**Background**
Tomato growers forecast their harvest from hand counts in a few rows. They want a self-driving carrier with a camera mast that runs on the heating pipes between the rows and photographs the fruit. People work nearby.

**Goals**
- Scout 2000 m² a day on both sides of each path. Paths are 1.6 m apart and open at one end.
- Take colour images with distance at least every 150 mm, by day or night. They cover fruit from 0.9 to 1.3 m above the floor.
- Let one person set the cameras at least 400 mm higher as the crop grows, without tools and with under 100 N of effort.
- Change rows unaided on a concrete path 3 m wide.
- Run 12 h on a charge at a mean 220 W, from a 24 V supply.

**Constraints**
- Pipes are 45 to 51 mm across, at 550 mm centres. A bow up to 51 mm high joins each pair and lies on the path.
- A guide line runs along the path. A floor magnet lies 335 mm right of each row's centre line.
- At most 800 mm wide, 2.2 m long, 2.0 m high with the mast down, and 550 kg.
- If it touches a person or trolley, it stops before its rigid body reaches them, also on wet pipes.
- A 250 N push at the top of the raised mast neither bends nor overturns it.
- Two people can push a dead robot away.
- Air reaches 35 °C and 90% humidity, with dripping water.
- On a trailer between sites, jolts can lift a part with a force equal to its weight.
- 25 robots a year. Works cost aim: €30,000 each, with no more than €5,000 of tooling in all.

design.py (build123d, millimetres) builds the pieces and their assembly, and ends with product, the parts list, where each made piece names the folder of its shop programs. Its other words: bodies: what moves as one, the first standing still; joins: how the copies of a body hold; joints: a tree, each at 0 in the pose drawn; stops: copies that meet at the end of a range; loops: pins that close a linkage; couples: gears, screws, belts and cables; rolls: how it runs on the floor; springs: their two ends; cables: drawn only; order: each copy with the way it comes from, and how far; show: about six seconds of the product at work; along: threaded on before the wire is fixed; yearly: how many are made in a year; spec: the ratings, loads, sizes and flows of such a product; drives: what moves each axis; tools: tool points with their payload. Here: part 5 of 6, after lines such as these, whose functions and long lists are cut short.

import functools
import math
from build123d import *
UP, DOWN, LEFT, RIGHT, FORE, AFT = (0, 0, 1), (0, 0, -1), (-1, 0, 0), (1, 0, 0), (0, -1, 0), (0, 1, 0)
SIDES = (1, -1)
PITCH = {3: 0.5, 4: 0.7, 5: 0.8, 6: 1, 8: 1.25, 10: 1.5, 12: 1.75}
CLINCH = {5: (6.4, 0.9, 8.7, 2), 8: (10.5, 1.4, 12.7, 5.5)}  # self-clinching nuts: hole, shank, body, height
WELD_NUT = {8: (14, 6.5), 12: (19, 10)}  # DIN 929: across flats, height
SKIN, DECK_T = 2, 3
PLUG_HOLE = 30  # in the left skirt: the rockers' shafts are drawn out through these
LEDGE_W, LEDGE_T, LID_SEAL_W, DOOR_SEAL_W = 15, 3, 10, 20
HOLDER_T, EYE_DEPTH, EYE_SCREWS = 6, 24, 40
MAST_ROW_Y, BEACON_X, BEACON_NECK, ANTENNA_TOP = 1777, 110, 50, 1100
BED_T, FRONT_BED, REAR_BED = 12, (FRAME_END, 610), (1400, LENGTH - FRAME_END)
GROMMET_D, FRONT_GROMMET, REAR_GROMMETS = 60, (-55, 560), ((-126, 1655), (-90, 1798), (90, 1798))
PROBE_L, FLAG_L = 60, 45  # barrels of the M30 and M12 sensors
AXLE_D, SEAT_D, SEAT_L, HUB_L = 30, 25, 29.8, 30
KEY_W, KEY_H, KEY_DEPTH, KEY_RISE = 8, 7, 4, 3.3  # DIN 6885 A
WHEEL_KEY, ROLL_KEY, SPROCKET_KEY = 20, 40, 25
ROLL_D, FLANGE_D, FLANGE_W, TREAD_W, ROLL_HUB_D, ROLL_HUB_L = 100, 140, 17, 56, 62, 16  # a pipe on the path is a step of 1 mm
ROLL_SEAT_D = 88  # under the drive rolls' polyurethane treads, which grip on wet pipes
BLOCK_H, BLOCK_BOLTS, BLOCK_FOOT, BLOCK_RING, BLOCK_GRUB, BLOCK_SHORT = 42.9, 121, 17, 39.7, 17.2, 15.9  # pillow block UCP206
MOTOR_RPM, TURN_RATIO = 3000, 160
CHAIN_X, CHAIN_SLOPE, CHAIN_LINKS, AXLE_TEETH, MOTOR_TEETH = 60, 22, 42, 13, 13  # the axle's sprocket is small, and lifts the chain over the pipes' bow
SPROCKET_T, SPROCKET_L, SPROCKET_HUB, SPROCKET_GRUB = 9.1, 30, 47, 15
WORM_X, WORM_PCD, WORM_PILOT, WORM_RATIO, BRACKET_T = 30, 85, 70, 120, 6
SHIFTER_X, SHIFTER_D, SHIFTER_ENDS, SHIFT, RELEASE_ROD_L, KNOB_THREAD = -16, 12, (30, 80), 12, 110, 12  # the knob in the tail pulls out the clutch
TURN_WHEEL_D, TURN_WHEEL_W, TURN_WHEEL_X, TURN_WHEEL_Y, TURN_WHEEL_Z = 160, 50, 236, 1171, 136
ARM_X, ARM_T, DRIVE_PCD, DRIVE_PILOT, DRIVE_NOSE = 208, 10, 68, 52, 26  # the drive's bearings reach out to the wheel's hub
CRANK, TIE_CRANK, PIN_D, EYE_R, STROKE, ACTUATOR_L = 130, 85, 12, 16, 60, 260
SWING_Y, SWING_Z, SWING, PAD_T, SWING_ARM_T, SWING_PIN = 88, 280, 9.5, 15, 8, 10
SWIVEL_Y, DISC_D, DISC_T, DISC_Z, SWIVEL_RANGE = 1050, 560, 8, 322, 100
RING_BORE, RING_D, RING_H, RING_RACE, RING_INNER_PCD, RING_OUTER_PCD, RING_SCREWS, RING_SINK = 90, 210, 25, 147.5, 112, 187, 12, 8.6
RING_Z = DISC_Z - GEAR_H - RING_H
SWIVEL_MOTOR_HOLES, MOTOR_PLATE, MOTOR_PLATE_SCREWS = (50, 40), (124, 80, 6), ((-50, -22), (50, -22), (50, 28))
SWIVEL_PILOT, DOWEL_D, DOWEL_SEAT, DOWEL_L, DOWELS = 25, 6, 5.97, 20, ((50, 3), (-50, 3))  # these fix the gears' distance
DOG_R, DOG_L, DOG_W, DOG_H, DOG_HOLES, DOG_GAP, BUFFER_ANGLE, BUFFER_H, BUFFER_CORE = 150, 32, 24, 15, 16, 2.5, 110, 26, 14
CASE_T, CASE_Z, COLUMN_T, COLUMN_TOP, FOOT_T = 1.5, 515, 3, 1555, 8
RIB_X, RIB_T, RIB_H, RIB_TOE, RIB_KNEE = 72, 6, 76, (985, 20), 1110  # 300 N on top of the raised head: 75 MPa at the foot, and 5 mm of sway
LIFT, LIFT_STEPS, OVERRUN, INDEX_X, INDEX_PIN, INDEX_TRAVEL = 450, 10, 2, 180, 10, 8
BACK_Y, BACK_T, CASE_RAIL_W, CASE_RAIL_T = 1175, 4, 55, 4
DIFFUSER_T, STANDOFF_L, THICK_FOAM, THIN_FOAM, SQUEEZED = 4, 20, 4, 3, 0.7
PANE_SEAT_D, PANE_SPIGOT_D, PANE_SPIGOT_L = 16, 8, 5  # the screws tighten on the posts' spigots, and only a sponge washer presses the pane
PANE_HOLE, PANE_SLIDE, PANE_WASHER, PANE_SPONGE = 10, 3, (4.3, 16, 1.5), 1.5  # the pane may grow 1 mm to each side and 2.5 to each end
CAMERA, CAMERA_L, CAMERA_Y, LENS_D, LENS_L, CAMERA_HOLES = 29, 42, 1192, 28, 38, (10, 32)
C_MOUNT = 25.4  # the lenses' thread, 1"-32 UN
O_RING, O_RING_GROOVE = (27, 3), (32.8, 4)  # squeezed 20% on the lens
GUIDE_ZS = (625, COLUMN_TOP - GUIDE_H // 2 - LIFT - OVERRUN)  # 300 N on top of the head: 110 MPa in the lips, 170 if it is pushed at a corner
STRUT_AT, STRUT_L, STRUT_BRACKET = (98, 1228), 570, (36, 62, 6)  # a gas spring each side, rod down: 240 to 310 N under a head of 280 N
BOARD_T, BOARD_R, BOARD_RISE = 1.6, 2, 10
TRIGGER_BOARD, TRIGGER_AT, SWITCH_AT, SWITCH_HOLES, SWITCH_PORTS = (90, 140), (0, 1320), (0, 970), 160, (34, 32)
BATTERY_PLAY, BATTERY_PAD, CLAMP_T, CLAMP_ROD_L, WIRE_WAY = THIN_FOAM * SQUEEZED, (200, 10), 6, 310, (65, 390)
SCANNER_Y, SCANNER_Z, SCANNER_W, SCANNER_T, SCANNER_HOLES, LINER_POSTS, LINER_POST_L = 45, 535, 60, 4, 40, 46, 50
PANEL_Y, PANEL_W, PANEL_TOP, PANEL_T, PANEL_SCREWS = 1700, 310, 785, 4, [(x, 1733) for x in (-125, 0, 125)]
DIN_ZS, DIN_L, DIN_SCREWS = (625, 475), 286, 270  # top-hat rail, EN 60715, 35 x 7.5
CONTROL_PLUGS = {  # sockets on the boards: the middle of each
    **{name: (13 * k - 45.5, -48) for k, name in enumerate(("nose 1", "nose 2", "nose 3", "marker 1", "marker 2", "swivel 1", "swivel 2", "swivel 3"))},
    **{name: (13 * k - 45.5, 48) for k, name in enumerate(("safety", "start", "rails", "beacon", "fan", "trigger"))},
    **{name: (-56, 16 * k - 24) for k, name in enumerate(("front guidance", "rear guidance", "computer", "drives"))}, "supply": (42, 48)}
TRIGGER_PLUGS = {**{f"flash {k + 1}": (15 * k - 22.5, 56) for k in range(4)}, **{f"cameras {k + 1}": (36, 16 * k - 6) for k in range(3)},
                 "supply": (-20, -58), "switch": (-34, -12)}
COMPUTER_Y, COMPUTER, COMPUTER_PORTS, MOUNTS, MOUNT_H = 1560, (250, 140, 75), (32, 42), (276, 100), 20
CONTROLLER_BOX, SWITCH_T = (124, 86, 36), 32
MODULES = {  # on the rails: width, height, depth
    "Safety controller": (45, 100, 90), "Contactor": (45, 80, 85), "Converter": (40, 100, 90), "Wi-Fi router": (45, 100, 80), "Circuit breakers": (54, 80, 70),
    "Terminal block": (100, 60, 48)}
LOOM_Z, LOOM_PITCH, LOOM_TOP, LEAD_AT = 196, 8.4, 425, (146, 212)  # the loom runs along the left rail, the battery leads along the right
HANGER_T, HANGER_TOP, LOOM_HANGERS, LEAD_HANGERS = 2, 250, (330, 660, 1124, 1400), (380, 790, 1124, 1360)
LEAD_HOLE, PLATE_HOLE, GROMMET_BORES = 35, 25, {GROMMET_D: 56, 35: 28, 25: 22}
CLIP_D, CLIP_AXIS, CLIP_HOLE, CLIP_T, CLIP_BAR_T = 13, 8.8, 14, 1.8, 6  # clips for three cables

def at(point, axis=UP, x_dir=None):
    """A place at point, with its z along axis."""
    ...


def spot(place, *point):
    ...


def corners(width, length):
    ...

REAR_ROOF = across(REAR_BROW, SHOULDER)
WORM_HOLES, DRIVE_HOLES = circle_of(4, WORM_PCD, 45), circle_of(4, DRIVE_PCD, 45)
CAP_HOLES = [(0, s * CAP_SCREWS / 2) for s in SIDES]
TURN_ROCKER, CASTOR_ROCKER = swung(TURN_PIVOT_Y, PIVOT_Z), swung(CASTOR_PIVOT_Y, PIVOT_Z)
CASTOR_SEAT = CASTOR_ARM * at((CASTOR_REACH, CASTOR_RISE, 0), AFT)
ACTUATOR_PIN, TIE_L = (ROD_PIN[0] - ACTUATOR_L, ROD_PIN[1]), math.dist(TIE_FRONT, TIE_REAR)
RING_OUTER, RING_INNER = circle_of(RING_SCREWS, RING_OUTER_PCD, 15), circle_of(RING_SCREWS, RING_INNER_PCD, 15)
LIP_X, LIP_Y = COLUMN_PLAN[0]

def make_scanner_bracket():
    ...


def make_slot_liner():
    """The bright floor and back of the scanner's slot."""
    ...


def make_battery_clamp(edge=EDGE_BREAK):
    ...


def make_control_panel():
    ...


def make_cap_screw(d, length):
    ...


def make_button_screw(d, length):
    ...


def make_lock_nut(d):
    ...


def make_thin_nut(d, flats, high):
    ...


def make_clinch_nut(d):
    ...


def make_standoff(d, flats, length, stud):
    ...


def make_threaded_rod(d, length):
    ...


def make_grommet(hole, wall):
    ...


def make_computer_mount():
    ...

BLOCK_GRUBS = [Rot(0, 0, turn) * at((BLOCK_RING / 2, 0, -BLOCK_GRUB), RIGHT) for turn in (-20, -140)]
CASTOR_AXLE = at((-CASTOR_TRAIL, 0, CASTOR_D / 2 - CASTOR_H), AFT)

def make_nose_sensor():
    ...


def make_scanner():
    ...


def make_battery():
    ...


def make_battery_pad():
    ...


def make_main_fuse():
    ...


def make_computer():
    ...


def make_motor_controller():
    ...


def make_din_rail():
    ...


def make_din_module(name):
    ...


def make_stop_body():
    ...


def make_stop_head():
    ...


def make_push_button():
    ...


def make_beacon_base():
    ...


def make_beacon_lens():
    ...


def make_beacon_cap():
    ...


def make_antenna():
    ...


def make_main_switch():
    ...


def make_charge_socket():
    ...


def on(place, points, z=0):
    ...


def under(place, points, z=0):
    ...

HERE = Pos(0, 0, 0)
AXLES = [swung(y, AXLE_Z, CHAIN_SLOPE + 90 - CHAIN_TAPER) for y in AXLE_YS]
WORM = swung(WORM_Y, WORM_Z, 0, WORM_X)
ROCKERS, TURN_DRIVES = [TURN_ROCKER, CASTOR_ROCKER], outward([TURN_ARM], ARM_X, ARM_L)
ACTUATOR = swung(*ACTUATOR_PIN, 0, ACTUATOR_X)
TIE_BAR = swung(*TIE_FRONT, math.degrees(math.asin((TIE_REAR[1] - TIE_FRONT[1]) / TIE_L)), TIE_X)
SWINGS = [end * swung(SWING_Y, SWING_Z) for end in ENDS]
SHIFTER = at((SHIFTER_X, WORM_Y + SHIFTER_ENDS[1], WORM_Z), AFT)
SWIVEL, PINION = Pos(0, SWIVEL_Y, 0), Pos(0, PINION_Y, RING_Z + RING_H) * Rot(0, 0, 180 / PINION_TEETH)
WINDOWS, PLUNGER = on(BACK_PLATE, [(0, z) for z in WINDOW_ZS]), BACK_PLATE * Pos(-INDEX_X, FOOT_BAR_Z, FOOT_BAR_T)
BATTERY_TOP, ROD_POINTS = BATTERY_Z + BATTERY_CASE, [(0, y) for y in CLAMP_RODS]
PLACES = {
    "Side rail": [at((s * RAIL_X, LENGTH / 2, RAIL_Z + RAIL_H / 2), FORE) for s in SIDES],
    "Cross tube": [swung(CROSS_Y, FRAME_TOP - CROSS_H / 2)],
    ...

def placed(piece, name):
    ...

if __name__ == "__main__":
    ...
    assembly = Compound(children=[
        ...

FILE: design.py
        *placed(make_nose_sensor(), "Nose sensor"),  # Nose sensor
        *placed(make_cap_screw(3, 10), "Nose sensor screw"),  # Nose sensor screw
        *placed(make_scanner_bracket(), "Scanner bracket"),  # Scanner bracket
        *placed(make_clinch_nut(8), "Nose nut"),  # Nose nut
        *placed(make_button_screw(8, 12), "Nose screw"),  # Nose screw
        *placed(make_scanner(), "Laser scanner"),  # Laser scanner
        *placed(make_cap_screw(4, 10), "Scanner screw"),  # Scanner screw
        *placed(make_standoff(4, 7, LINER_POST_L, 8), "Liner post"),  # Liner post
        *placed(make_slot_liner(), "Slot liner"),  # Slot liner
        *placed(make_button_screw(4, 10), "Liner screw"),  # Liner screw
        *placed(make_battery_pad(), "Battery pad"),  # Battery pad
        *placed(make_battery(), "Battery"),  # Battery
        *placed(make_threaded_rod(8, CLAMP_ROD_L), "Clamp rod"),  # Clamp rod
        *placed(make_battery_clamp(), "Battery clamp"),  # Battery clamp
        *placed(make_lock_nut(8), "Clamp nut"),  # Clamp nut
        *placed(make_main_fuse(), "Main fuse"),  # Main fuse
        *placed(make_cap_screw(5, 20), "Fuse screw"),  # Fuse screw
        *placed(make_computer_mount(), "Computer mount"),  # Computer mount
        *placed(make_computer(), "Computer"),  # Computer
        *placed(make_button_screw(6, 8), "Computer screw"),  # Computer screw
        *placed(make_control_panel(), "Control panel"),  # Control panel
        *placed(make_cap_screw(8, 16), "Panel screw"),  # Panel screw
        *placed(make_grommet(PLATE_HOLE, PANEL_T), "Panel grommet"),  # Panel grommet
        *placed(make_motor_controller(), "Motor controller"),  # Motor controller
        *placed(make_button_screw(4, 8), "Controller screw"),  # Controller screw
        *placed(make_din_rail(), "DIN rail"),  # DIN rail
        *placed(make_button_screw(4, 6), "DIN rail screw"),  # DIN rail screw
        *placed(make_din_module("Safety controller"), "Safety controller"),  # Safety controller
        *placed(make_din_module("Contactor"), "Contactor"),  # Contactor
        *placed(make_din_module("Converter"), "Converter"),  # Converter
        *placed(make_din_module("Wi-Fi router"), "Wi-Fi router"),  # Wi-Fi router
        *placed(make_din_module("Circuit breakers"), "Circuit breakers"),  # Circuit breakers
        *placed(make_din_module("Terminal block"), "Terminal block"),  # Terminal block
        *placed(make_stop_body(), "Emergency stop"),  # Emergency stop
        *placed(make_stop_head(), "Stop button"),  # Stop button
        *placed(make_push_button(), "Push button"),  # Push button
        *placed(make_beacon_base(), "Beacon base"),  # Beacon base
        *placed(make_beacon_lens(), "Beacon lens"),  # Beacon lens
        *placed(make_beacon_cap(), "Beacon cap"),  # Beacon cap
        *placed(make_antenna(), "Wi-Fi antenna"),  # Wi-Fi antenna
        *placed(make_main_switch(), "Main switch"),  # Main switch
        *placed(make_charge_socket(), "Charge socket"),  # Charge socket
        *placed(make_thin_nut(22, 27, 3), "Panel nut"),  # Panel nut
        *placed(make_thin_nut(16, 19, 2.5), "Antenna nut"),  # Antenna nut
        *placed(make_thin_nut(36, 44, 5), "Socket nut"),  # Socket nut
    ])


# ---------------------------------------------------------------- the product

BLUE, ORANGE, FRAME_PAINT, STAINLESS = "#2b3650 paint", "#f59a12 paint", "#23262b paint", "stainless steel"
MADE = [
    ("steel DC01", BLUE, ["Deck", "Nose plate", "Tail plate", "Hood face", "Hood brow", "Hood side", "Hood back", "Front lid", "Rear side right",
                          "Rear side left", "Rear hood front",
                          "Rear lid", "Console", "Service door", "Battery tray", "Swivel cover"]),
    ("mild steel S235", BLUE, ["Lid catch", "Deck collar", "Lid ledge", "Lid hook", "Door frame"]),
    ("mild steel S235", FRAME_PAINT, ["Side rail", "Cross tube", "End plate", "Front bed", "Rear bed", "Swivel bed", "Axle pedestal", "Rocker hanger",
                                      "Bumper pad", "Actuator lug",
                                      "Antenna tongue", "Probe bracket", "Loom hanger", "Lead hanger", "Scanner bracket", "Battery clamp", "Switch plate"]),
    ("mild steel S235", "#17181b paint", ["Hub cap"]),
    ("structural steel S355", FRAME_PAINT, ["Rocker tube", "Wheel arm", "Long crank", "Short crank", "Castor arm", "Castor seat", "Tie bar", "Drive bracket"]),
    ("mild steel S235", ORANGE, ["Bumper bar", "Bumper plate", "Bumper arm", "Bumper shoe", "Switch target", "Bumper stud", "Swivel disc"]),
    ("mild steel S235", "zinc steel", ["Swivel dog", "Cover cleat", "Motor plate", "Control panel"]),
    ("steel C45", "zinc steel", ["Axle", "Drive roll", "Pivot shaft"]),
    ("alloy steel 42CrMo4", "zinc steel", ["Actuator pin", "Tie pin"]),
    ("steel C45", "blackened steel", ["Swivel gear", "Swivel pinion"]),
    ("stainless steel 304", STAINLESS, ["Mast foot", "Column right", "Column left", "Column tie", "Case right", "Case left", "Case cap", "Case brow", "Case rail",
                                        "Strut bracket", "Bumper spring", "Roll spacer", "Clip bar", "Foot rib", "Foot web", "Column former", "Guide nut",
                                        "Guide rest", "Lift stop"]),
    ("aluminium 5052-H32", "#82878b paint", ["Slot liner"]),
    ("aluminium 5052-H32", "white paint", ["Back plate"]),
    ("aluminium 6063-T6", "#eeeeea paint", ["Frame stile", "Frame transom"]),
    ("aluminium 6061-T6", ORANGE, ["Handle"]),
    ("aluminium 6061-T6", "#1b1b1d paint", ["Foot bar"]),
    ("aluminium 6061-T6", "aluminium", ["Camera shelf", "Head post", "Diffuser post"]),
    ("PA6", "#ecebe2 plastic", ["Flanged roll"]),
    ("acetal (POM)", "white plastic", ["Guide block"]),
    ("acrylic", "#ccd2ca plastic", ["Diffuser"]),
    ("PA12", "#f59a12 plastic", ["Sensor holder"]),
    ("PA12", "black plastic", ["Lens hood", "Upper chain guard", "Lower chain guard"]),
    ("FR4", "green plastic", ["Control board", "Trigger board"]),
    ("FR4", "white plastic", ["Flash strip"]),
    ("mild steel S235", BLUE, ["Marker bracket"]),
]
STANDARD = {  # all set screws, the threaded rods, and the screws in tapped metal are fitted with medium thread lock
    "ISO4762 M12x50": ["Block bolt, thread lock"],
    "ISO4762 M8x45": ["Disc screw"],
    "ISO4762 M8x25": ["Castor bolt", "Ring screw"],
    "ISO4762 M8x16": ["Bracket screw, thread lock", "Travel motor screw, thread lock", "Panel screw"],
    "ISO4762 M6x20": ["Turn motor screw, thread lock"],
    "ISO4762 M6x16": ["Motor plate screw"],
    "ISO4762 M6x12": ["Cleat screw"],
    "ISO4762 M5x20": ["Guidance screw", "Dog screw, thread lock", "Fuse screw", "Guard bolt"],
    "ISO4762 M5x16": ["Swivel motor screw, thread lock", "Guard screw"],
    "ISO4762 M4x10": ["Scanner screw"],
    "ISO4762 M3x16": ["Camera screw"],
    "ISO4762 M3x10": ["Nose sensor screw"],
    "ISO7380 M10x20": ["Wheel screw, thread lock"],
    "ISO7380 M8x40": ["Buffer screw"],
    "ISO7380 M8x20": ["Holder screw"],
    "ISO7380 M8x16": ["Pivot screw, thread lock", "Deck screw", "Tail screw"],
    "ISO7380 M8x12": ["Cover screw", "Nose screw"],
    "ISO7380 M6x40": ["Post screw, thread lock"],
    "ISO7380 M6x16": ["Tie screw", "Foot bar screw", "Case screw", "Handle screw"],
    "ISO7380 M6x10": ["Strut screw, thread lock", "Bumper screw, thread lock"],
    "ISO7380 M6x8": ["Computer screw"],
    "ISO7380 M5x30": ["Guide bolt, thread lock"],
    "ISO7380 M5x12": ["Clip bolt", "Hub cap screw, thread lock", "Door screw"],
    "ISO7380 M5x10": ["Lift stop screw, thread lock"],
    "ISO7380 M5x8": ["Clip screw"],
    "ISO7380 M4x40": ["Fan screw"],
    "ISO7380 M4x35": ["Stile screw"],
    "ISO7380 M4x30": ["Transom screw"],
    "ISO7380 M4x16": ["Lens hood screw", "Outlet screw"],
    "ISO7380 M4x12": ["Diffuser post screw, thread lock"],
    "ISO7380 M4x10": ["Liner screw", "Diffuser screw"],
    "ISO7380 M4x8": ["Controller screw", "Network switch screw, thread lock"],
    "ISO7380 M4x6": ["DIN rail screw"],
    "ISO7380 M3x6": ["Board screw", "Strip screw"],
    "ISO4026 M8x16": ["Roll grub"],
    "ISO4026 M6x8": ["Sprocket grub"],
    "ISO4026 M6x6": ["Block grub"],
    "ISO4026 M5x6": ["Pinion grub"],
    "ISO7040 M8": ["Castor nut", "Strut nut", "Holder nut", "Clamp nut"],
    "ISO7040 M5": ["Guard nut", "Clip nut"],
    "ISO10511 M4": ["Fan nut"],
    "ISO7089 M8": ["Bracket washer", "Deck washer", "Tail washer"],
    "ISO7089 M6": ["Motor plate washer"],
    "ISO7089 M5": ["Guide washer", "Clip washer"],
    "DIN6799 9": ["Pin clip"],
    "CLINCH M5": ["Door nut"],
    "ORING {}x{}".format(*O_RING): ["Lens O-ring"],
    f"ROD M8x{CLAMP_ROD_L}": ["Clamp rod"],
    f"ROD M6x{RELEASE_ROD_L}": ["Release rod"],
}


def tapped(d, places, depth, pitch=None, male=False):
    """Threads that run down each place's z."""
    return [{"male": male, "d": d, "pitch": pitch or PITCH[d], "from": spot(place, 0, 0, 0), "to": spot(place, 0, 0, -depth)} for place in places]


def screwed(d, start, length, pitch=None):
    return tapped(d, [Pos(0, 0, start)], length, pitch, True)


def bought(name, material, finish, grams, *threads):
    return {"bought": name, "material": material, "finish": finish, "grams": grams, **({"threads": sum(threads, [])} if threads else {})}


def panel_nut(d, pitch, high, grams):
    return bought(f"thin panel nut M{d}x{pitch}", "brass", "nickel", grams, tapped(d, [Pos(0, 0, high)], high, pitch))


def weld_nut(d, grams):
    return bought(f"hexagon weld nut DIN929 M{d}", "steel", FRAME_PAINT, grams, tapped(d, [Pos(0, 0, WELD_NUT[d][1])], WELD_NUT[d][1]))


def standoff(d, length, stud, grams):
    return bought(f"male-female hexagon standoff M{d} x {length} + {stud}", "brass", "nickel", grams, screwed(d, 0, stud),
                  tapped(d, [Pos(0, 0, length)], min(length - 2, 10)))


def parallel_key(length):
    return bought(f"parallel key DIN6885 A 8 x 7 x {length}", "steel", "steel", round(0.41 * length))


def sprocket(teeth, bore, grams):
    r = SPROCKET_HUB / 2
    return bought(f"sprocket 10B-1, {teeth} teeth, bore {bore} with keyway", "steel", "blackened steel", grams,
                  tapped(6, [at((r, 0, SPROCKET_GRUB), RIGHT)], r - bore / 2 - KEY_RISE))


def grommet(hole, wall, grams):
    return bought(f"rubber grommet for a {hole} mm hole, {hole} x {GROMMET_BORES[hole]}, {wall} mm panel", "rubber EPDM", "black rubber", grams)


def foam_strip(thick, wide, grams):
    return bought(f"closed-cell EPDM foam strip {thick} x {wide}, self-adhesive", "foam EPDM", "black rubber", grams)


PILLOW, TURN = "pillow block UCP206", "polyurethane drive wheel 160 x 50, bore 25 with keyway"
FLOOR = "polyurethane drive wheel 200 x 40, bore 25 with keyway and two tapped holes"
TRAVEL = f"helical-worm gear motor 24 V 180 W, {WORM_RATIO}:1 gearbox, 37 N m at its output, with brake 2 N m, encoder, and freewheel clutch with detent and switch"
WHEEL_DRIVE = f"brushless wheel gear motor 24 V 60 W, {TURN_RATIO}:1 planetary gearbox, 21 N m at its output, with brake 0.4 N m and encoder, on taper roller bearings for a wheel load of 3 kN"
RAM = f"linear actuator 24 V 120 W, 10 kN, stroke {STROKE}, self-locking, with potentiometer and end switches"
SLEW_DRIVE, RING = "worm gear motor 24 V 30 W, 100:1 gearbox, self-locking, with encoder", "crossed roller bearing 90 x 210 x 25, bolted, sealed"
CASTOR, STRUT, INDEX = "swivel castor with plate, nylon wheel 125, 200 kg", "gas spring 10/22, stroke 500, 120 N, threaded ends", "index plunger M16x1.5, pin 10, travel 8, with handle"
EYE, MUSHROOM = "colour camera 1.9 MP, PoE 2.5 W, with sealed C-mount lens", "emergency stop button 22 mm, two contacts"
BUFFER = f"bonded rubber bush 8.4 x 22 x {BUFFER_H} with steel core"
CLINCH_M8 = bought("self-clinching nut M8", "steel", "zinc steel", 4, tapped(8, [Pos(0, 0, CLINCH[8][3])], CLINCH[8][1] + CLINCH[8][3]))
BOUGHT = {
    "Pillow block": bought(PILLOW, "cast iron", "#35506b paint", 1100),
    "Block ring": bought(PILLOW, "steel", "steel", 210, tapped(6, BLOCK_GRUBS, (BLOCK_RING - AXLE_D) / 2)),
    "Block nut": weld_nut(12, 14),
    "Tail nut": weld_nut(8, 5),
    "Roll key": parallel_key(ROLL_KEY),
    "Wheel key": parallel_key(WHEEL_KEY),
    "Sprocket key": parallel_key(SPROCKET_KEY),
    "Floor wheel": bought(FLOOR, "cast iron", "#17181b paint", 3200, tapped(5, on(HERE, CAP_HOLES, HUB_L), 12)),
    "Floor tyre": bought(FLOOR, "polyurethane", "#f08a14 rubber", 460),
    "Roll tread": bought(f"polyurethane roller sleeve {ROLL_D} x {ROLL_SEAT_D} x {TREAD_W}, 92 Shore A", "polyurethane", "#f08a14 rubber", 120),
    "Turn wheel": bought(TURN, "cast iron", "#17181b paint", 2500),
    "Turn tyre": bought(TURN, "polyurethane", "#4a4d52 rubber", 380),
    "Block washer": bought("heavy washer DIN7349 M12", "steel", "zinc steel", 27),
    "Wheel washer": bought("hardened washer DIN6340 M10", "steel", "zinc steel", 17),
    "Frame sleeve": bought("spacer sleeve 4.5 x 7.8 x 23", "aluminium", "aluminium", 2),
    "Pivot washer": bought("large washer ISO7093 M8", "steel", "zinc steel", 6),
    "Axle sprocket": sprocket(AXLE_TEETH, AXLE_D, 330),
    "Motor sprocket": sprocket(MOTOR_TEETH, SEAT_D, 380),
    "Chain": bought(f"roller chain 10B-1, {CHAIN_LINKS} links with a joining link", "steel", "steel", 640),
    "Travel motor": bought(TRAVEL, "aluminium", "#5d6670 paint", 11500, tapped(8, on(HERE, WORM_HOLES), 14)),
    "Travel motor shaft": bought(TRAVEL, "steel", "steel", 440),
    "Clutch shifter": bought(TRAVEL, "steel", "steel", 40, tapped(6, [HERE], KNOB_THREAD)),
    "Release knob": bought("ball knob DIN 319 C25, M6, black", "bakelite", "black plastic", 11, tapped(6, [Pos(0, 0, KNOB_THREAD)], KNOB_THREAD)),
    "Rocker bush": bought("flanged bush 20 x 23 x 21.5, steel-backed PTFE", "steel", "steel", 20),
    "Tie bush": bought("wrapped bush 12 x 14 x 10, steel-backed PTFE", "steel", "steel", 3),
    "Turn motor": bought(WHEEL_DRIVE, "aluminium", "#1b1b1d paint", 3700, tapped(6, on(HERE, DRIVE_HOLES), 14)),
    "Turn motor shaft": bought(WHEEL_DRIVE, "steel", "steel", 610, tapped(10, [Pos(0, 0, TURN_WHEEL_X - ARM_X + SEAT_L)], 22)),
    "Castor plate": bought(CASTOR, "steel", "zinc steel", 290),
    "Castor fork": bought(CASTOR, "steel", "zinc steel", 440),
    "Castor wheel": bought(CASTOR, "PA6", "#ecebe2 plastic", 400),
    "Lift actuator": bought(RAM, "aluminium", "#1b1b1d paint", 4200),
    "Actuator rod": bought(RAM, "stainless steel", STAINLESS, 700),
    "Bumper pivot screw, thread lock": bought("shoulder screw ISO7379 10 x 10, M8", "steel", "zinc steel", 21, screwed(8, 0, 13)),
    "Bumper switch": bought("inductive safety switch M12, range 4 mm, on while it sees its target, 24 V 0.5 W", "brass", "nickel", 30, screwed(12, FLAG_L, FLAG_L - 1, 1)),
    "Marker sensor": bought("magnetic sensor M30, range 70 mm to a floor magnet, 24 V 0.3 W", "PBT", "black plastic", 130, screwed(30, PROBE_L, PROBE_L - 1, 1.5)),
    "Rail sensor": bought("inductive sensor M30, range 22 mm, 24 V 0.3 W", "PBT", "black plastic", 130, screwed(30, PROBE_L, PROBE_L - 1, 1.5)),
    "Swivel sensor": bought("inductive sensor M12, range 4 mm, 24 V 0.3 W", "brass", "nickel", 25, screwed(12, FLAG_L, FLAG_L - 1, 1)),

    "Switch nut": panel_nut(12, 1, 4, 5),
    "Marker sensor nut": panel_nut(30, 1.5, 5, 18),
    "Rail sensor nut": panel_nut(30, 1.5, 5, 18),
    "Swivel sensor nut": panel_nut(12, 1, 4, 5),
    "Panel nut": panel_nut(22, 1.5, 3, 6),
    "Antenna nut": panel_nut(16, 1, 2.5, 2),
    "Socket nut": panel_nut(36, 1.5, 5, 26),
    "Guidance antenna": bought("floor guidance antenna 24 V 2 W, CAN", "PBT", "#8d9296 plastic", 600),
    "Slewing ring outer": bought(RING, "steel", "steel", 2900),
    "Slewing ring inner": bought(RING, "steel", "steel", 2000, tapped(8, on(HERE, RING_INNER, RING_H), RING_H)),
    "Motor dowel": bought(f"hardened dowel pin {DOWEL_D} m6 x {DOWEL_L}, steel, ISO 8734", "steel", "steel", 4),
    "Swivel motor": bought(SLEW_DRIVE, "aluminium", "#1b1b1d paint", 1600, tapped(5, on(HERE, corners(*SWIVEL_MOTOR_HOLES)), 12)),
    "Swivel motor shaft": bought(SLEW_DRIVE, "steel", "steel", 63),
    "Swivel buffer": bought(BUFFER, "rubber", "black rubber", 8),
    "Buffer core": bought(BUFFER, "steel", "zinc steel", 23),
    "Nose nut": CLINCH_M8,
    "Cleat nut": CLINCH_M8,
    "Cable clip": bought(f"rubber-lined steel cable clip for a {CLIP_D} mm bundle, M5", "steel", "zinc steel", 8),
    "Computer mount": bought(f"rubber mount 20 x {MOUNT_H} M6, stud 18 mm and tapped hole", "rubber", "black rubber", 20, screwed(6, 0, 18),
                             tapped(6, [Pos(0, 0, MOUNT_H)], 6)),
    "Network switch": bought("PoE network switch, 8 ports, 24 V 5 W", "aluminium", "#30343a paint", 450),
    "Board post": standoff(3, BOARD_RISE, 6, 2),
    "Diffuser washer": bought("mudguard washer {} x {} x {}".format(*PANE_WASHER), "stainless steel", STAINLESS, 2),
    "Sponge washer": bought(f"closed-cell EPDM foam washer {PANE_SPIGOT_D} x {PANE_WASHER[1]} x {PANE_SPONGE}", "foam EPDM", "black rubber", 0.1),
    "Liner post": standoff(4, LINER_POST_L, 8, 18),
    "Gas spring tube": bought(STRUT, "steel", "#1b1b1d paint", 480, screwed(8, STRUT_L + 17, 17)),
    "Gas spring rod": bought(STRUT, "steel", "chrome", 350, screwed(8, 0, FOOT_T)),
    "Index plunger": bought(INDEX, "stainless steel", STAINLESS, 40, screwed(16, 0, 26, 1.5)),
    "Plunger pin": bought(INDEX, "stainless steel", "black plastic", 75),
    "Camera": bought(EYE, "aluminium", "#30343a paint", 90, tapped(3, [at((0, -CAMERA / 2, -z), FORE) for z in CAMERA_HOLES], 5), tapped(C_MOUNT, [HERE], 5, 0.794)),
    "Camera lens": bought(EYE, "aluminium", "#3d4652 paint", 55, screwed(C_MOUNT, 0, 4, 0.794)),
    "Strip grommet": grommet(PLATE_HOLE, BACK_T, 3),
    "Panel grommet": grommet(PLATE_HOLE, PANEL_T, 3),
    "Loom grommet": grommet(GROMMET_D, HANGER_T, 5),
    "Lead grommet": grommet(LEAD_HOLE, HANGER_T, 5),
    "Web grommet": grommet(LEAD_HOLE, RIB_T, 6),
    "Bed grommet": grommet(GROMMET_D, BED_T, 9),  # puttied shut round the cables
    "Skirt plug": bought(f"rubber blanking grommet for a {PLUG_HOLE} mm hole, {DECK_T} mm panel", "rubber EPDM", "black rubber", 4),
    "Lid seal": foam_strip(THIN_FOAM, LID_SEAL_W, 5),
    "Brow seal": foam_strip(THIN_FOAM, LID_SEAL_W, 2),
    "Door seal": foam_strip(THIN_FOAM, DOOR_SEAL_W, 12),
    "Face seal": foam_strip(THICK_FOAM, DIFFUSER_T, 8),
    "Hood seal": foam_strip(THIN_FOAM, DIFFUSER_T, 0.4),
    "Battery pad": foam_strip(THIN_FOAM, BATTERY_PAD[1], 1),
    "Lid lock": bought("slotted lid screw M6 x 10, head 26", "stainless steel", STAINLESS, 17, screwed(6, 0, 10)),
    "Fan": bought("fan 92 x 25, 24 V 3 W", "PBT", "black plastic", 100),
    "Filter grille": bought("louvred grille with filter mat for a 92 mm fan, IP54", "ASA", "#23262b plastic", 45),
    "Fan guard": bought("wire finger guard for a 92 mm fan", "steel", "chrome", 25),
    "Nose sensor": bought("optical distance sensor 24 V 1 W", "PC", "#3a1216 plastic", 50, tapped(3, under(HERE, [(s * EYE_SCREWS / 2, 0) for s in SIDES]), 8)),
    "Laser scanner": bought("2D safety laser scanner 24 V 4 W, with network port, two safety outputs, automatic restart and inputs for four field sets", "PC", "black plastic", 250, tapped(4, under(HERE, [(s * SCANNER_HOLES / 2, 0) for s in SIDES]), 9)),
    "Battery": bought("flooded tubular-plate lead-acid traction battery 12 V 159 Ah (20 h rate), with filler plugs", "PP", "#55595e plastic", 37000),
    "Main fuse": bought("main fuse 60 A in its holder", "PBT", "black plastic", 140),
    "Computer": bought("fanless industrial computer 24 V 60 W", "aluminium", "#17181b paint", 4500),
    "Motor controller": bought("two-axis servo motor controller 24 V 2 x 30 A, CAN, with brake outputs, safe stop and safely limited speed", "aluminium", "#30343a paint", 550),
    "DIN rail": bought(f"top-hat rail EN 60715, 35 x 7.5 x {DIN_L}", "steel", "zinc steel", 100),
    "Safety controller": bought("configurable safety controller 24 V 5 W, 20 inputs, 12 outputs, rail clip", "PA6", "#e8c520 plastic", 280),
    "Contactor": bought("DC contactor 24 V 63 A, coil 4 W with suppressor, rail clip", "PA6", "#c9ccce plastic", 480),
    "Converter": bought("isolated DC converter 24 V to 24 V, 10 A, rail clip", "aluminium", "aluminium", 620),
    "Wi-Fi router": bought("Wi-Fi router 24 V 6 W, rail clip", "PC", "#30343a plastic", 350),
    "Circuit breakers": bought("three DC circuit breakers on a comb busbar, rail clip", "PA6", "#e4e4e0 plastic", 340),
    "Terminal block": bought("row of terminal blocks 76 A, rail clip", "PA6", "#8d9296 plastic", 320),
    "Emergency stop": bought(MUSHROOM, "PA6", "#e8c520 plastic", 40, screwed(22, 0, 14, 1.5)),
    "Stop button": bought(MUSHROOM, "PA6", "#c81e1e plastic", 15),
    "Push button": bought("push button 22 mm, 24 V", "PA6", "black plastic", 35, screwed(22, 0, 14, 1.5)),
    "Beacon base": bought("signal tower base for a 22 mm hole", "PC", "black plastic", 60, screwed(22, 0, 14, 1.5), screwed(BEACON_NECK, 20, 6, 1.5)),
    "Beacon lens": bought("signal tower light, amber, 24 V 3 W", "PC", "#f08a14 plastic", 90, screwed(BEACON_NECK, 102, 6, 1.5),
                          tapped(BEACON_NECK, [Pos(0, 0, 21)], 7, 1.5)),
    "Beacon cap": bought("signal tower cap", "PC", "black plastic", 20, tapped(BEACON_NECK, [Pos(0, 0, 103)], 7, 1.5)),
    "Wi-Fi antenna": bought("Wi-Fi rod antenna", "ASA", "#d5d7d8 plastic", 130, screwed(16, 0, 18, 1)),
    "Main switch": bought("battery main switch 24 V 100 A", "PA6", "#c81e1e plastic", 110, screwed(22, 0, 45, 1.5)),
    "Charge socket": bought("touch-proof charge socket 24 V 30 A with pilot contact and cap", "PA6", "black plastic", 90, screwed(36, 0, 40, 1.5)),
}
PIECES = {
    **{name: {"folder": name.lower().replace(" ", "_"), "material": material, "finish": finish} for material, finish, names in MADE for name in names},
    **{name: {"bought": size, **({"finish": STAINLESS} if "ISO7380" in size else {})} for size, names in STANDARD.items() for name in names},
    **BOUGHT,
}
PIECES["Front bed"]["threads"] = tapped(8, on(HERE, ROD_POINTS, BED_T), BED_T)


def copies(name, *numbers):
    return [f"{name}-{n}" for n in numbers or range(1, len(PLACES[name]) + 1)]


def every(*names):
    return [copy for name in names for copy in copies(name)]


def share(part, *names):
    """The first (0) or the second (1) half of each piece's copies."""
    return [copy for name in names for k, copy in enumerate(copies(name)) if 2 * k // len(PLACES[name]) == part]


def axle_body(k, roll):
    ends = (2 * k + 1, 2 * k + 2)
    return [*share(k, "Axle", "Block ring", "Block grub", "Roll spacer", "Roll key", "Roll grub", "Wheel key", "Floor wheel", "Floor tyre"), *every(roll),
            *share(k, "Hub cap", "Hub cap screw, thread lock"), *copies("Wheel screw, thread lock", *ends)]


def turn_wheel_body(k):
    return [*share(k, "Turn motor shaft", "Turn wheel", "Turn tyre"), *copies("Wheel washer", 1 + k), *copies("Wheel screw, thread lock", 5 + k)]


BUMPER = ("Bumper bar", "Bumper plate", "Bumper arm", "Bumper shoe", "Switch target", "Bumper stud", "Bumper screw, thread lock")
BODIES = {
    "frame": every("Side rail"),
    "front axle": axle_body(0, "Flanged roll"),
    "rear axle": axle_body(1, "Drive roll") + every("Roll tread", "Sprocket key", "Axle sprocket") + copies("Sprocket grub", 1),
    "travel motor shaft": every("Travel motor shaft", "Motor sprocket") + copies("Sprocket grub", 2),
    "freewheel": every("Clutch shifter", "Release rod", "Release knob"),
    "actuator": every("Lift actuator"),
    "actuator rod": every("Actuator rod"),
    "turn rocker": share(0, "Rocker tube", "Rocker bush", "Long crank", "Tie pin") + every("Wheel arm", "Short crank", "Turn motor",
        "Turn motor screw, thread lock") + ["Actuator pin-2"] + copies("Pin clip", 2, 3),
    "right turn wheel": turn_wheel_body(0),
    "left turn wheel": turn_wheel_body(1),
    "tie bar": every("Tie bar", "Tie bush"),
    "castor rocker": share(1, "Rocker tube", "Rocker bush", "Long crank", "Tie pin") + every("Castor arm", "Castor seat", "Castor plate", "Castor bolt",
        "Castor nut") + ["Pin clip-4"],
    "castor fork": every("Castor fork"),
    "castor wheel": every("Castor wheel"),
    "front bumper": share(0, *BUMPER),
    "rear bumper": share(1, *BUMPER),
    "swivel pinion": every("Swivel motor shaft", "Swivel pinion", "Pinion grub"),
    "turret": every("Slewing ring inner", "Swivel gear", "Swivel disc", "Disc screw", "Swivel dog", "Dog screw, thread lock", "Cover cleat", "Cleat screw", "Cleat nut",
                    "Swivel cover", "Cover screw",
                    "Mast foot", "Column right", "Column left", "Foot rib", "Foot web", "Web grommet", "Column former", "Column tie", "Tie screw", "Gas spring rod",
                    "Guide rest", "Lift stop", "Lift stop screw, thread lock", "Clip bar", "Clip washer", "Clip screw") + copies("Cable clip", 1, 2, 3),
    "camera head": every("Gas spring tube", "Clip bolt", "Clip nut", "Lens O-ring", "Hood seal", "Strut bracket", "Strut screw, thread lock", "Strut nut", "Back plate",
                         "Guide block", "Guide bolt, thread lock", "Guide washer", "Guide nut", "Foot bar", "Head post", "Post screw, thread lock", "Brow seal",
                         "Foot bar screw", "Index plunger", "Camera shelf", "Camera", "Camera lens", "Camera screw",
                         "Lens hood", "Lens hood screw",
                         "Flash strip", "Strip screw", "Strip grommet", "Diffuser post", "Diffuser", "Face seal", "Diffuser washer", "Diffuser screw",
                         "Diffuser post screw, thread lock", "Sponge washer", "Case right", "Case left",
                         "Case cap", "Case brow", "Case rail", "Case screw", "Frame stile", "Frame transom", "Frame sleeve", "Stile screw", "Transom screw",
                         "Network switch", "Network switch screw, thread lock", "Trigger board")
                   + share(1, "Board post", "Board screw") + ["Cable clip-4"],
    "plunger": every("Plunger pin"),
}


def joined(how, copy, others):
    return [[other, copy, how] for other in others]


JOINS = [
    *[j for rail in every("Side rail") for j in joined("weld", rail, every("Cross tube", "End plate", "Front bed", "Rear bed", "Swivel bed"))],
    *joined("weld", "Side rail-1", copies("Axle pedestal", 1, 3) + copies("Rocker hanger", 1, 3) + copies("Bumper pad", 1, 4) + every("Lead hanger")),
    *joined("weld", "Side rail-2", copies("Axle pedestal", 2, 4) + copies("Rocker hanger", 2, 4) + copies("Bumper pad", 2, 3) + every("Probe bracket", "Loom hanger")),
    *joined("weld", "Cross tube-1", every("Actuator lug")),
    *joined("weld", "End plate-1", ["Front bed-1", "Antenna tongue-1"]),
    *joined("weld", "End plate-2", ["Rear bed-1", "Antenna tongue-2", "Switch plate-1"]),
    *joined("weld", "Switch plate-1", every("Tail nut")),
    *[j for k, pedestal in enumerate(every("Axle pedestal")) for j in joined("weld", pedestal, copies("Block nut", 2 * k + 1, 2 * k + 2))],
    *joined("press", "Swivel bed-1", every("Motor dowel")),
    *joined("weld", "Rocker tube-1", every("Wheel arm", "Short crank") + share(0, "Long crank")),
    *joined("weld", "Rocker tube-2", every("Castor arm") + share(1, "Long crank")),
    *joined("weld", "Castor seat-1", every("Castor arm")),
    *[j for k in (0, 1) for j in joined("press", f"Rocker tube-{k + 1}", share(k, "Rocker bush"))],
    *joined("press", "Tie bar-1", every("Tie bush")),
    *[j for k in (0, 1) for j in joined("weld", f"Bumper bar-{k + 1}", share(k, "Bumper plate", "Bumper stud"))],
    *[j for arm, *others in zip(*map(every, ("Bumper arm", "Bumper shoe", "Switch target"))) for j in joined("weld", arm, others)],
    *joined("weld", "Deck-1", every("Nose plate", "Tail plate", "Hood face", "Hood side", "Hood back", "Rear side right", "Rear side left", "Rear hood front",
                                    "Deck collar", "Battery tray", "Marker bracket")),
    *[j for side in every("Hood side") for j in joined("weld", side, every("Hood face", "Hood brow", "Hood back"))],
    ["Hood brow-1", "Hood face-1", "weld"],
    *[j for side in every("Rear side right", "Rear side left") for j in joined("weld", side, every("Rear hood front", "Console", "Tail plate"))],
    ["Console-1", "Tail plate-1", "weld"],
    *[[catch, wall, "weld"] for catch, wall in zip(every("Lid catch"), every("Hood brow", "Hood back", "Rear hood front"))],
    *joined("weld", "Lid ledge-1", every("Rear side right", "Rear side left", "Rear hood front", "Console")),  # sealing seams
    *joined("weld", "Rear lid-1", every("Lid hook")),
    *joined("weld", "Tail plate-1", every("Door frame")),  # sealing seams, and the mitres too
    *[[f"Door frame-{k + 1}", f"Door frame-{(k + 1) % 4 + 1}", "weld"] for k in range(4)],
    *[j for k, bar in enumerate(every("Door frame")) for j in joined("press", bar, copies("Door nut", 2 * k + 1, 2 * k + 2))],
    *joined("press", "Scanner bracket-1", every("Nose nut")),
    *joined("press", "Cover cleat-1", every("Cleat nut")),
    *[j for bar in every("Clip bar", "Column former", "Foot web") for j in joined("weld", bar, every("Column right", "Column left"))],
    *[j for rib, wall in zip(every("Foot rib"), every("Column right", "Column left")) for j in joined("weld", rib, [wall, "Foot web-1"])],
    *[[rest, wall, "weld"] for rest, wall in zip(every("Guide rest"), every("Column right", "Column left"))],
    *joined("weld", "Mast foot-1", every("Foot rib", "Foot web")),
    *joined("weld", "Column right-1", every("Column left", "Mast foot")),
    ["Column left-1", "Mast foot-1", "weld"],
    *joined("weld", "Case right-1", ["Case left-1", "Case cap-1", "Case rail-1"]),
    *joined("weld", "Case left-1", ["Case cap-1", "Case rail-2"]),
    *joined("weld", "Case brow-1", every("Case cap", "Case right", "Case left")),
    *[[sleeve, roll, "glue"] for sleeve, roll in zip(every("Roll tread"), every("Drive roll"))],
    ["Brow seal-1", "Frame transom-1", "glue"],
    ["Lid seal-1", "Lid ledge-1", "glue"],
    ["Door seal-1", "Service door-1", "glue"],
    *joined("glue", "Battery tray-1", every("Battery pad")),
    *joined("glue", "Diffuser-1", every("Face seal", "Hood seal")),
    *joined("clamp", "DIN rail-1", every("Safety controller", "Contactor", "Converter", "Wi-Fi router")),  # each clips on from the front with its own sprung catch
    *joined("clamp", "DIN rail-2", every("Circuit breakers", "Terminal block")),
]


def heading(place, way=UP):
    return tuple(round(v, 5) + 0 for v in (place * Pos(*way)).position - place.position)


def joint(name, kind, base, place, moves=None, **more):
    """A joint about, or along, the z of a place."""
    return {"name": name, "type": kind, "on": base, "moves": moves or name, "at": spot(place, 0, 0, 0), "axis": heading(place), **more}


JOINTS = [
    joint("front axle", "hinge", "frame", AXLES[0]),
    joint("rear axle", "hinge", "frame", AXLES[1]),
    joint("travel motor shaft", "hinge", "frame", WORM),
    joint("freewheel", "slide", "frame", SHIFTER, range=[0, SHIFT], holds_by=["Clutch shifter-1", "Travel motor-1"]),
    joint("actuator", "hinge", "frame", ACTUATOR),
    joint("wheel lift", "slide", "actuator", ACTUATOR * at((ACTUATOR_L / 2, 0, 0), RIGHT), "actuator rod", range=[0, STROKE]),
    joint("turn rocker", "hinge", "frame", TURN_ROCKER),
    joint("right turn wheel", "hinge", "turn rocker", TURN_DRIVES[0]),
    joint("left turn wheel", "hinge", "turn rocker", TURN_DRIVES[1]),
    joint("tie bar", "hinge", "turn rocker", TIE_BAR * Pos(TIE_L, 0, 0)),
    joint("castor rocker", "hinge", "frame", CASTOR_ROCKER),
    joint("castor fork", "hinge", "castor rocker", CASTOR_SEAT * Pos(0, 0, -11), holds_by="load"),  # it swivels freely, and trails
    joint("castor wheel", "hinge", "castor fork", CASTOR_SEAT * CASTOR_AXLE),
    joint("front bumper", "hinge", "frame", SWINGS[0], range=[0, SWING]),
    joint("rear bumper", "hinge", "frame", SWINGS[1], range=[0, SWING]),
    joint("mast swivel", "hinge", "frame", SWIVEL * Pos(0, 0, RING_Z + RING_H / 2), "turret", range=[-SWIVEL_RANGE, SWIVEL_RANGE]),
    joint("swivel pinion", "hinge", "frame", PINION * Pos(0, 0, -RING_H - 20)),
    joint("mast height", "slide", "turret", Pos(0, LIP_Y, sum(GUIDE_ZS) / 2), "camera head", range=[-OVERRUN, LIFT + OVERRUN], after={"plunger": INDEX_TRAVEL},
          holds_by=["Plunger pin-1", "Column left-1"]),
    joint("plunger", "slide", "camera head", PLUNGER, range=[0, INDEX_TRAVEL]),
]


def put(names, *numbers, way=None, own=UP, travel=60, path=None):
    """Steps for copies that come in along way, or else along their own z; a list of names is one bought unit."""
    names, steps = [names] if isinstance(names, str) else names, {}
    for n in numbers or range(1, len(PLACES[names[0]]) + 1):
        place = PLACES[names[0]][n - 1]
        moves = tuple(heading(place, move) for move in path) if path else way or heading(place, own)
        steps.setdefault(moves, []).extend(f"{name}-{n}" for name in names)
    return [{"put": batch, **({"path": moves} if path else {"from": moves, "travel": travel})} for moves, batch in steps.items()]


def singly(name, *numbers, **how):
    return [step for n in numbers or range(1, len(PLACES[name]) + 1) for step in put(name, n, **how)]


def group(name, steps, **how):
    return [{"group": name, "steps": steps}, {"put": [f"@{name}"], **how}]


def coming(way, travel):
    return {"from": way, "travel": travel}


def drive_roll_steps(number, side):
    return group(f"drive roll {number}", [*put("Drive roll", number), *put("Roll tread", number, travel=140)], **coming(side, 140))


def axle_steps(k, rolls):
    ends, grubs = (2 * k + 1, 2 * k + 2), range(4 * k + 1, 4 * k + 5)
    drive = [*put("Sprocket key"), *put("Axle sprocket", travel=320), *put("Sprocket grub", 1)] if k else []
    return [*put("Axle", k + 1), *drive, *put(["Pillow block", "Block ring"], *ends, travel=200), *put("Block grub", *grubs), *put("Roll spacer", *ends, travel=150),
            *put("Roll key", *ends), *rolls,
            *put("Roll grub", *ends), *put("Wheel key", *ends), *put(["Floor wheel", "Floor tyre"], *ends), *put("Hub cap", *ends),
            *put("Wheel screw, thread lock", *ends), *put("Hub cap screw, thread lock", *grubs)]


def bumper_steps(k):
    ends = (2 * k + 1, 2 * k + 2)
    arms = [step for n in ends for step in group(f"bumper arm {n}", [*put("Bumper arm", n), *put("Bumper shoe", n, own=RIGHT), *put("Switch target", n, own=RIGHT)],
                                                 **coming(DOWN, 300))]
    bar = [*put("Bumper bar", k + 1), *put("Bumper stud", *ends), *put("Bumper plate", ends[0], way=DOWN), *put("Bumper plate", ends[1]),
           *put("Bumper spring", *ends, travel=110)]
    return [*arms, *put("Bumper pivot screw, thread lock", *ends), *group(("front", "rear")[k] + " bumper", bar, **coming((FORE, AFT)[k], 200)),
            *put("Bumper screw, thread lock", *range(4 * k + 1, 4 * k + 5))]


def sensor_steps(name, nut, own, travel):
    count = len(PLACES[nut])
    return [*put(name, own=own, travel=travel), *put(nut, *range(1, count, 2), travel=travel), *put(nut, *range(2, count + 1, 2), travel=travel)]


def board_steps(board, posts):
    return [*put("Board post", *posts), *put(board), *put("Board screw", *posts)]


def frame_steps(name, number, count, first):
    sleeves = [first + (2 * k + number - 1 if count > 2 else k + 2 * (number - 1)) for k in range(count)]
    seal = put("Brow seal") if (name, number) == ("Frame transom", 1) else []
    return group(f"{name.lower()} {number}", [*put(name, number), *put("Frame sleeve", *sleeves, own=DOWN), *seal], **coming(FORE, 60))


def rail_steps(number, modules):
    return group(f"rail {number}", [*put("DIN rail", number), *[step for name in modules for step in singly(name, own=RIGHT, travel=DIN_L)]], **coming(AFT, 100))


ORDER = [  # the cables are laid as their ends go in, and tied between the hangers
    # the welded frame
    *put("Side rail", 1), *put("Cross tube", way=LEFT), *put("Front bed"), *put("Rear bed"), *put("Swivel bed"), *put("Side rail", 2, way=LEFT), *put("End plate"),
    *[step for n in range(1, 5) for step in group(f"pedestal {n}", [*put("Axle pedestal", n), *put("Block nut", 2 * n - 1, 2 * n)], **coming(DOWN, 60))],
    *group("switch plate", [*put("Switch plate"), *put("Tail nut")], **coming(AFT, 60)),
    *put("Rocker hanger", way=DOWN, travel=150), *put("Bumper pad", way=UP, travel=80), *put("Actuator lug", way=DOWN, travel=200),
    *put("Antenna tongue", way=DOWN), *put("Probe bracket", way=DOWN, travel=200), *put("Loom hanger", way=DOWN, travel=200), *put("Lead hanger", way=DOWN, travel=200),
    # swivel drive and sensors
    *put("Motor dowel", way=DOWN, travel=250),
    *group("swivel drive", [*put(["Swivel motor", "Swivel motor shaft"]), *put("Motor plate"), *put("Swivel motor screw, thread lock"), *put("Swivel pinion"),
                            *put("Pinion grub", travel=20)], **coming(DOWN, 280)),
    *put("Motor plate washer"), *put("Motor plate screw"), *put(["Slewing ring outer", "Slewing ring inner"]), *put("Ring screw"),
    *put(["Swivel buffer", "Buffer core"]), *put("Buffer screw"), *sensor_steps("Swivel sensor", "Swivel sensor nut", DOWN, 70),
    *sensor_steps("Bumper switch", "Switch nut", UP, 60),
    *sensor_steps("Rail sensor", "Rail sensor nut", DOWN, 70), *put("Bed grommet"),
    *put("Loom grommet", travel=20), *put("Lead grommet", travel=20),
    *put("Main switch"), *put("Push button", 3), *put("Charge socket"), {"put": copies("Panel nut", 5, 6) + every("Socket nut"), "path": [(0, -150, 0), (0, 0, -250)]},
    *bumper_steps(0), *bumper_steps(1),
    # travel drive
    *group("travel drive", [*put(["Travel motor", "Travel motor shaft", "Clutch shifter"]), *put("Drive bracket"), *put("Travel motor screw, thread lock"),
                            *put("Motor sprocket"), *put("Sprocket grub", 2, travel=20)], path=[(0, -45, 0), (0, 0, -300)]),
    *put("Bracket washer"), *put("Bracket screw, thread lock"), *put("Upper chain guard", path=[(0, 42, 0), (0, 0, 60), (0, -350, 0)]),
    *put("Guard screw", 1, travel=220), *put("Release rod", travel=150), *put("Release knob"),
    # rockers
    *put(["Lift actuator", "Actuator rod"], way=DOWN, travel=250), *put("Actuator pin", 1), *put("Pin clip", 1, own=LEFT, travel=20),
    *group("turn rocker", [
        *put("Rocker tube", 1), *singly("Short crank", 2, 1, travel=200), *singly("Long crank", 1, 2, own=DOWN, travel=250), *put("Wheel arm", 1),
        *put("Wheel arm", 2, own=DOWN),
        *put("Rocker bush", 1, 2), *put(["Turn motor", "Turn motor shaft"], path=[(0, 0, -62), (150, 0, 0)]), *put("Turn motor screw, thread lock"),
        *put(["Turn wheel", "Turn tyre"]), *put("Wheel washer"), *put("Wheel screw, thread lock", 5, 6),
        *group("tie bar", [*put("Tie bar"), *put("Tie bush")], **coming(UP, 60)), *put("Tie pin", 1), *put("Pin clip", 3, own=LEFT, travel=20)], **coming(DOWN, 300)),
    *put("Pivot shaft", 1, travel=500), *put("Actuator pin", 2), *put("Pin clip", 2, own=LEFT, travel=18),
    *group("castor rocker", [
        *put("Rocker tube", 2), *put("Castor arm", 1, travel=250), *put("Castor arm", 2, own=DOWN, travel=250), *put("Castor seat", own=DOWN),
        *singly("Long crank", 4, 3, travel=200), *put("Rocker bush", 3, 4),
        *put(["Castor plate", "Castor fork", "Castor wheel"], own=DOWN), *put("Castor bolt"), *put("Castor nut", travel=15)], path=[(0, 90, 0), (0, 0, -300)]),
    *put("Pivot shaft", 2, travel=500), *put("Tie pin", 2, path=[(0, 0, 34), (70, 0, 0), (0, -250, 0)]), *put("Pin clip", 4, own=LEFT, travel=20), *put("Pivot washer"),
    *put("Pivot screw, thread lock"),
    # axles
    *group("front axle", axle_steps(0, put("Flanged roll", own=DOWN, travel=140)), **coming(DOWN, 220)),
    *group("rear axle", axle_steps(1, drive_roll_steps(1, RIGHT) + drive_roll_steps(2, LEFT)), **coming(DOWN, 220)),
    *put("Block washer"), *put("Block bolt, thread lock"),
    {"put": ["Chain-1"], "in_place": "wound"},  # fed round the sprockets and closed with its joining link
    *put("Lower chain guard", way=DOWN, travel=220), *put("Guard screw", 2, travel=220), *put("Guard bolt"),
    *put("Guard nut", path=[(0, 0, 10), (0, -45, 0), (0, 0, -250)]),
    *put("Guidance antenna", way=DOWN), *put("Guidance screw"),
    # controls
    *group("control panel", [
        *put("Control panel"), *put("Panel grommet"), *put("Motor controller"), *put("Controller screw"), *board_steps("Control board", (1, 2, 3, 4)),
        *rail_steps(1, ["Safety controller", "Contactor", "Converter", "Wi-Fi router"]), *rail_steps(2, ["Terminal block", "Circuit breakers"]), *put("DIN rail screw")],
        **coming(UP, 100)),
    *put("Panel screw"), *put("Computer mount"), *put("Computer"), *put("Computer screw"),
    # the body
    *group("body", [
        *put("Deck"), *put("Nose plate", way=FORE), *put("Deck collar"), *put("Battery tray"), *put("Hood face"), *put("Hood brow"), *put("Hood back"),
        *put("Hood side", 1, way=RIGHT), *put("Hood side", 2, way=LEFT),
        *put("Rear side right"), *put("Rear hood front", way=LEFT), *put("Lid ledge", way=LEFT, travel=450), *put("Console", way=LEFT), *put("Rear side left", way=LEFT),
        *group("tail", [*put("Tail plate"), *singly("Door frame", way=FORE), *put("Door nut")], **coming(AFT, 60)),
        *put("Lid catch", own=AFT, travel=80), *put("Marker bracket", way=DOWN),
        *put("Marker sensor nut", 2, 4, way=LEFT), *put("Marker sensor", own=DOWN, travel=70), *put("Marker sensor nut", 1, 3, travel=70),
        *group("nose sensors", [*put("Sensor holder"), *put("Nose sensor"), *put("Nose sensor screw")], path=[(0, 20, 0), (0, 0, -200)]),
        *put("Holder screw"), *put("Holder nut"),
        *put(["Emergency stop", "Stop button"]), *put("Beacon base"), *put("Beacon lens"), *put("Beacon cap"), *put("Push button", 1, 2), *put("Wi-Fi antenna"),
        *put("Panel nut", 1, 2, 3, 4, travel=150), *put("Antenna nut", travel=150), *put("Handle", way=UP), *put("Handle screw")], **coming(UP, 900)),
    *put("Deck washer", travel=500), *put("Deck screw", travel=500), *put("Tail washer"), *put("Tail screw"), *put("Skirt plug"),
    *group("scanner", [*put("Scanner bracket"), *put("Nose nut"), *put("Laser scanner"), *put("Scanner screw"), *put("Liner post"), *put("Slot liner"),
                       *put("Liner screw")], path=[(0, 37, 0), (0, 0, 40), (0, 53, 0), (0, 0, 500)]),
    *put("Nose screw"), *put("Main fuse", travel=450), *put("Fuse screw"), *put("Battery pad", way=UP, travel=500), *singly("Battery", travel=500),
    *put("Clamp rod", travel=450), *put("Battery clamp", travel=200), *put("Clamp nut"),
    # turret
    *put("Swivel gear"), *group("disc", [*put("Swivel disc"), *put("Swivel dog", way=DOWN), *put("Dog screw, thread lock")], **coming(UP, 700)),
    *group("cleat", [*put("Cover cleat"), *put("Cleat nut")], **coming(UP, 60)), *put("Cleat screw"),
    *group("column", [*put("Mast foot"), *put("Column right"), *put("Column left", way=LEFT), *put("Foot rib", way=FORE, travel=350), *put("Foot web", way=UP, travel=1250),
                      *put("Column tie", way=UP, travel=1250), *put("Tie screw"), *put("Clip bar"), *put("Guide rest", way=UP, travel=1000),
                      *singly("Column former", travel=570),
                      *put("Web grommet"), *put("Cable clip", 1, 2, 3), *put("Clip washer"), *put("Clip screw")], **coming(UP, 700)), *put("Disc screw"),
    *put(["Gas spring tube", "Gas spring rod"], travel=1250), *put("Strut bracket"), *put("Strut nut"), *put("Swivel cover", travel=200), *put("Cover screw"),
    # camera head
    *group("camera head", [
        *put("Back plate"), *put("Guide block"), *put("Guide nut"), *put("Guide washer"), *put("Guide bolt, thread lock"),
        *put("Foot bar"), *put("Foot bar screw"), *put("Head post", way=DOWN), *put("Post screw, thread lock"),
        *put("Strip grommet"), *put("Flash strip"), *put("Strip screw"), *put("Diffuser post"), *put("Diffuser post screw, thread lock"),
        *put("Clip bolt"), *put("Cable clip", 4), *put("Clip nut"), *put("Camera shelf", way=AFT),
        *[step for n in (1, 2, 3) for step in group(f"lens hood {n}", [*put("Lens hood", n), *put("Lens O-ring", 2 * n - 1, 2 * n, own=DOWN)], **coming(FORE, 60))],
        *put("Lens hood screw"), *put(["Camera", "Camera lens"], way=AFT, travel=100), *put("Camera screw"),
        *put("Network switch"), *put("Network switch screw, thread lock"), *board_steps("Trigger board", (5, 6, 7, 8))], **coming(UP, 1100)),
    *put("Strut screw, thread lock"), *put("Lift stop", way=UP, travel=200), *put("Lift stop screw, thread lock"), *put(["Index plunger", "Plunger pin"]),
    *group("mast case", [*put("Case right"), *put("Case left", way=LEFT), *put("Case rail", way=UP, travel=1250), *put("Case brow"), *put("Case cap")],
           **coming(UP, 1300)), *put("Case screw"),
    *[step for name, count, first in (("Frame stile", 4, 1), ("Frame transom", 2, 9)) for n in (1, 2) for step in frame_steps(name, n, count, first)],
    *put("Stile screw"), *put("Transom screw"), *group("pane", [*put("Diffuser"), *put("Face seal"), *put("Hood seal")], **coming(FORE, 60)),
    *put("Sponge washer"), *put("Diffuser washer"), *put("Diffuser screw"),
    # lids
    *group("service door", [*put("Service door"), *put("Door seal", own=DOWN), *put("Filter grille"), *put("Fan"), *put("Fan screw"), *put("Outlet screw"),
                            *put("Fan guard"), *put("Fan nut")], **coming(AFT, 80)), *put("Door screw"),
    *put("Front lid"), {"put": ["Lid seal-1"], "path": [tuple(REAR_ROOF.z_dir * 60)]},
    *group("rear lid", [*put("Rear lid"), *put("Lid hook", way=DOWN)], path=[tuple(REAR_ROOF.y_dir * -16), (0, 0, 200)]), *put("Lid lock"),
]


# ---------------------------------------------------------------- cables

def to(**axes):
    """A move along a cable's way."""
    return axes


def cable(d, *way, finish="black rubber"):
    """Straight runs with round corners. A body's name starts the part that it carries; between two bodies the cable hangs free."""
    parts, points = [("frame", [])], []
    for item in way:
        if isinstance(item, str):
            parts.append((item, []))
        else:
            bends = parts[-1][1]
            bends.append(Vector([item.get(axis, v) for axis, v in zip("xyz", bends[-1])] if isinstance(item, dict) else item))
    for body, bends in [part for part in parts if part[1]]:
        runs = [q - p for p, q in zip(bends, bends[1:])]
        turns = [0, *[math.tan(math.radians(a.get_angle(b)) / 2) for a, b in zip(runs, runs[1:])], 0]
        room = [run.length / (a + b + 1e-6) for run, a, b in zip(runs, turns, turns[1:])]
        cuts = [0, *[turn * min(6 * d, a, b) for turn, a, b in zip(turns[1:], room, room[1:])], 0]
        for p, run, a, b in zip(bends, runs, cuts, cuts[1:]):
            along, has_straight = run.normalized(), run.length - a - b > 1
            for s in [a, run.length - b] if has_straight else [a if b else run.length]:
                points.append([body, [round(v, 2) for v in p + along * s], [round(v, 4) + 0 for v in along]])
    return {"d": d, "finish": finish, "through": points}


def end(name, number, *point):
    return spot(PLACES[name][number - 1], *point)


def into(port, y):
    """The last run to a socket that faces fore or aft."""
    return (port[0], y, port[2]), port


def out_of(port, y):
    return into(port, y)[::-1]


def jumper(d, a, b, y, body="frame", **more):
    return cable(d, body, *out_of(a, y), *into(b, y), **more)


def loom(column, row, y):
    """A place in the loom along the left rail: from y aft, up through the rear bed, and out of the bundle."""
    (x, riser), rise = REAR_GROMMETS[0], (row - 1) * LOOM_PITCH
    return (x + (column - 2.5) * LOOM_PITCH, y, LOOM_Z + rise), to(y=riser - rise), to(z=LOOM_TOP + (5 - column) * LOOM_PITCH)


def rear_riser(side, dx, dy, top):
    """Up through a grommet behind the panel."""
    x, y = REAR_GROMMETS[2]
    return (side * (x + dx), y + dy, 250), to(z=top)


def past_panel(side, y, z, front):
    return (side * (PANEL_W / 2 + 22), y, z), to(y=front)


def terminal(name, number, x, row):
    """On a rail module, in its upper (1) or lower (-1) row."""
    _, high, deep = MODULES[name]
    return end(name, number, -x, row * 0.39 * high, 0.6 * deep)


def safety(k, row):
    """One of four plugs in each of the safety controller's rows: 2 and 1 above, -1 and -2 below."""
    return terminal("Safety controller", 1, 10 * k - 15, math.copysign(0.55 + 0.3 * abs(row), row))


def control(name, y):
    return into(end("Control board", 1, *CONTROL_PLUGS[name], BOARD_T), y)


def trigger(name, y, pin=0):
    return into(end("Trigger board", 1, TRIGGER_PLUGS[name][0] + 3.81 * pin, TRIGGER_PLUGS[name][1], BOARD_T), y)


def controller(number, k):
    """Its five plugs: supply, two motors, CAN in and CAN out; the speed limit and the brake release plug in between them."""
    return end("Motor controller", number, 24 * k - 48, -31, CONTROLLER_BOX[2])


def computer(k, z):
    port = end("Computer", 1, (k - 3) * COMPUTER_PORTS[0], 4 - COMPUTER[1] / 2, COMPUTER_PORTS[1])
    return (port[0], COMPUTER_Y, z), (port[0], 1450, z), *into(port, 1450)


def switch(side, k):
    return end("Network switch", 1, -side * SWITCH_PORTS[0] / 2, (k - 1.5) * SWITCH_PORTS[1], SWITCH_T - 2)


def camera(pair, side, x, z):
    return end("Camera", 2 * pair + (1 if side > 0 else 2), x, z, -CAMERA_L)
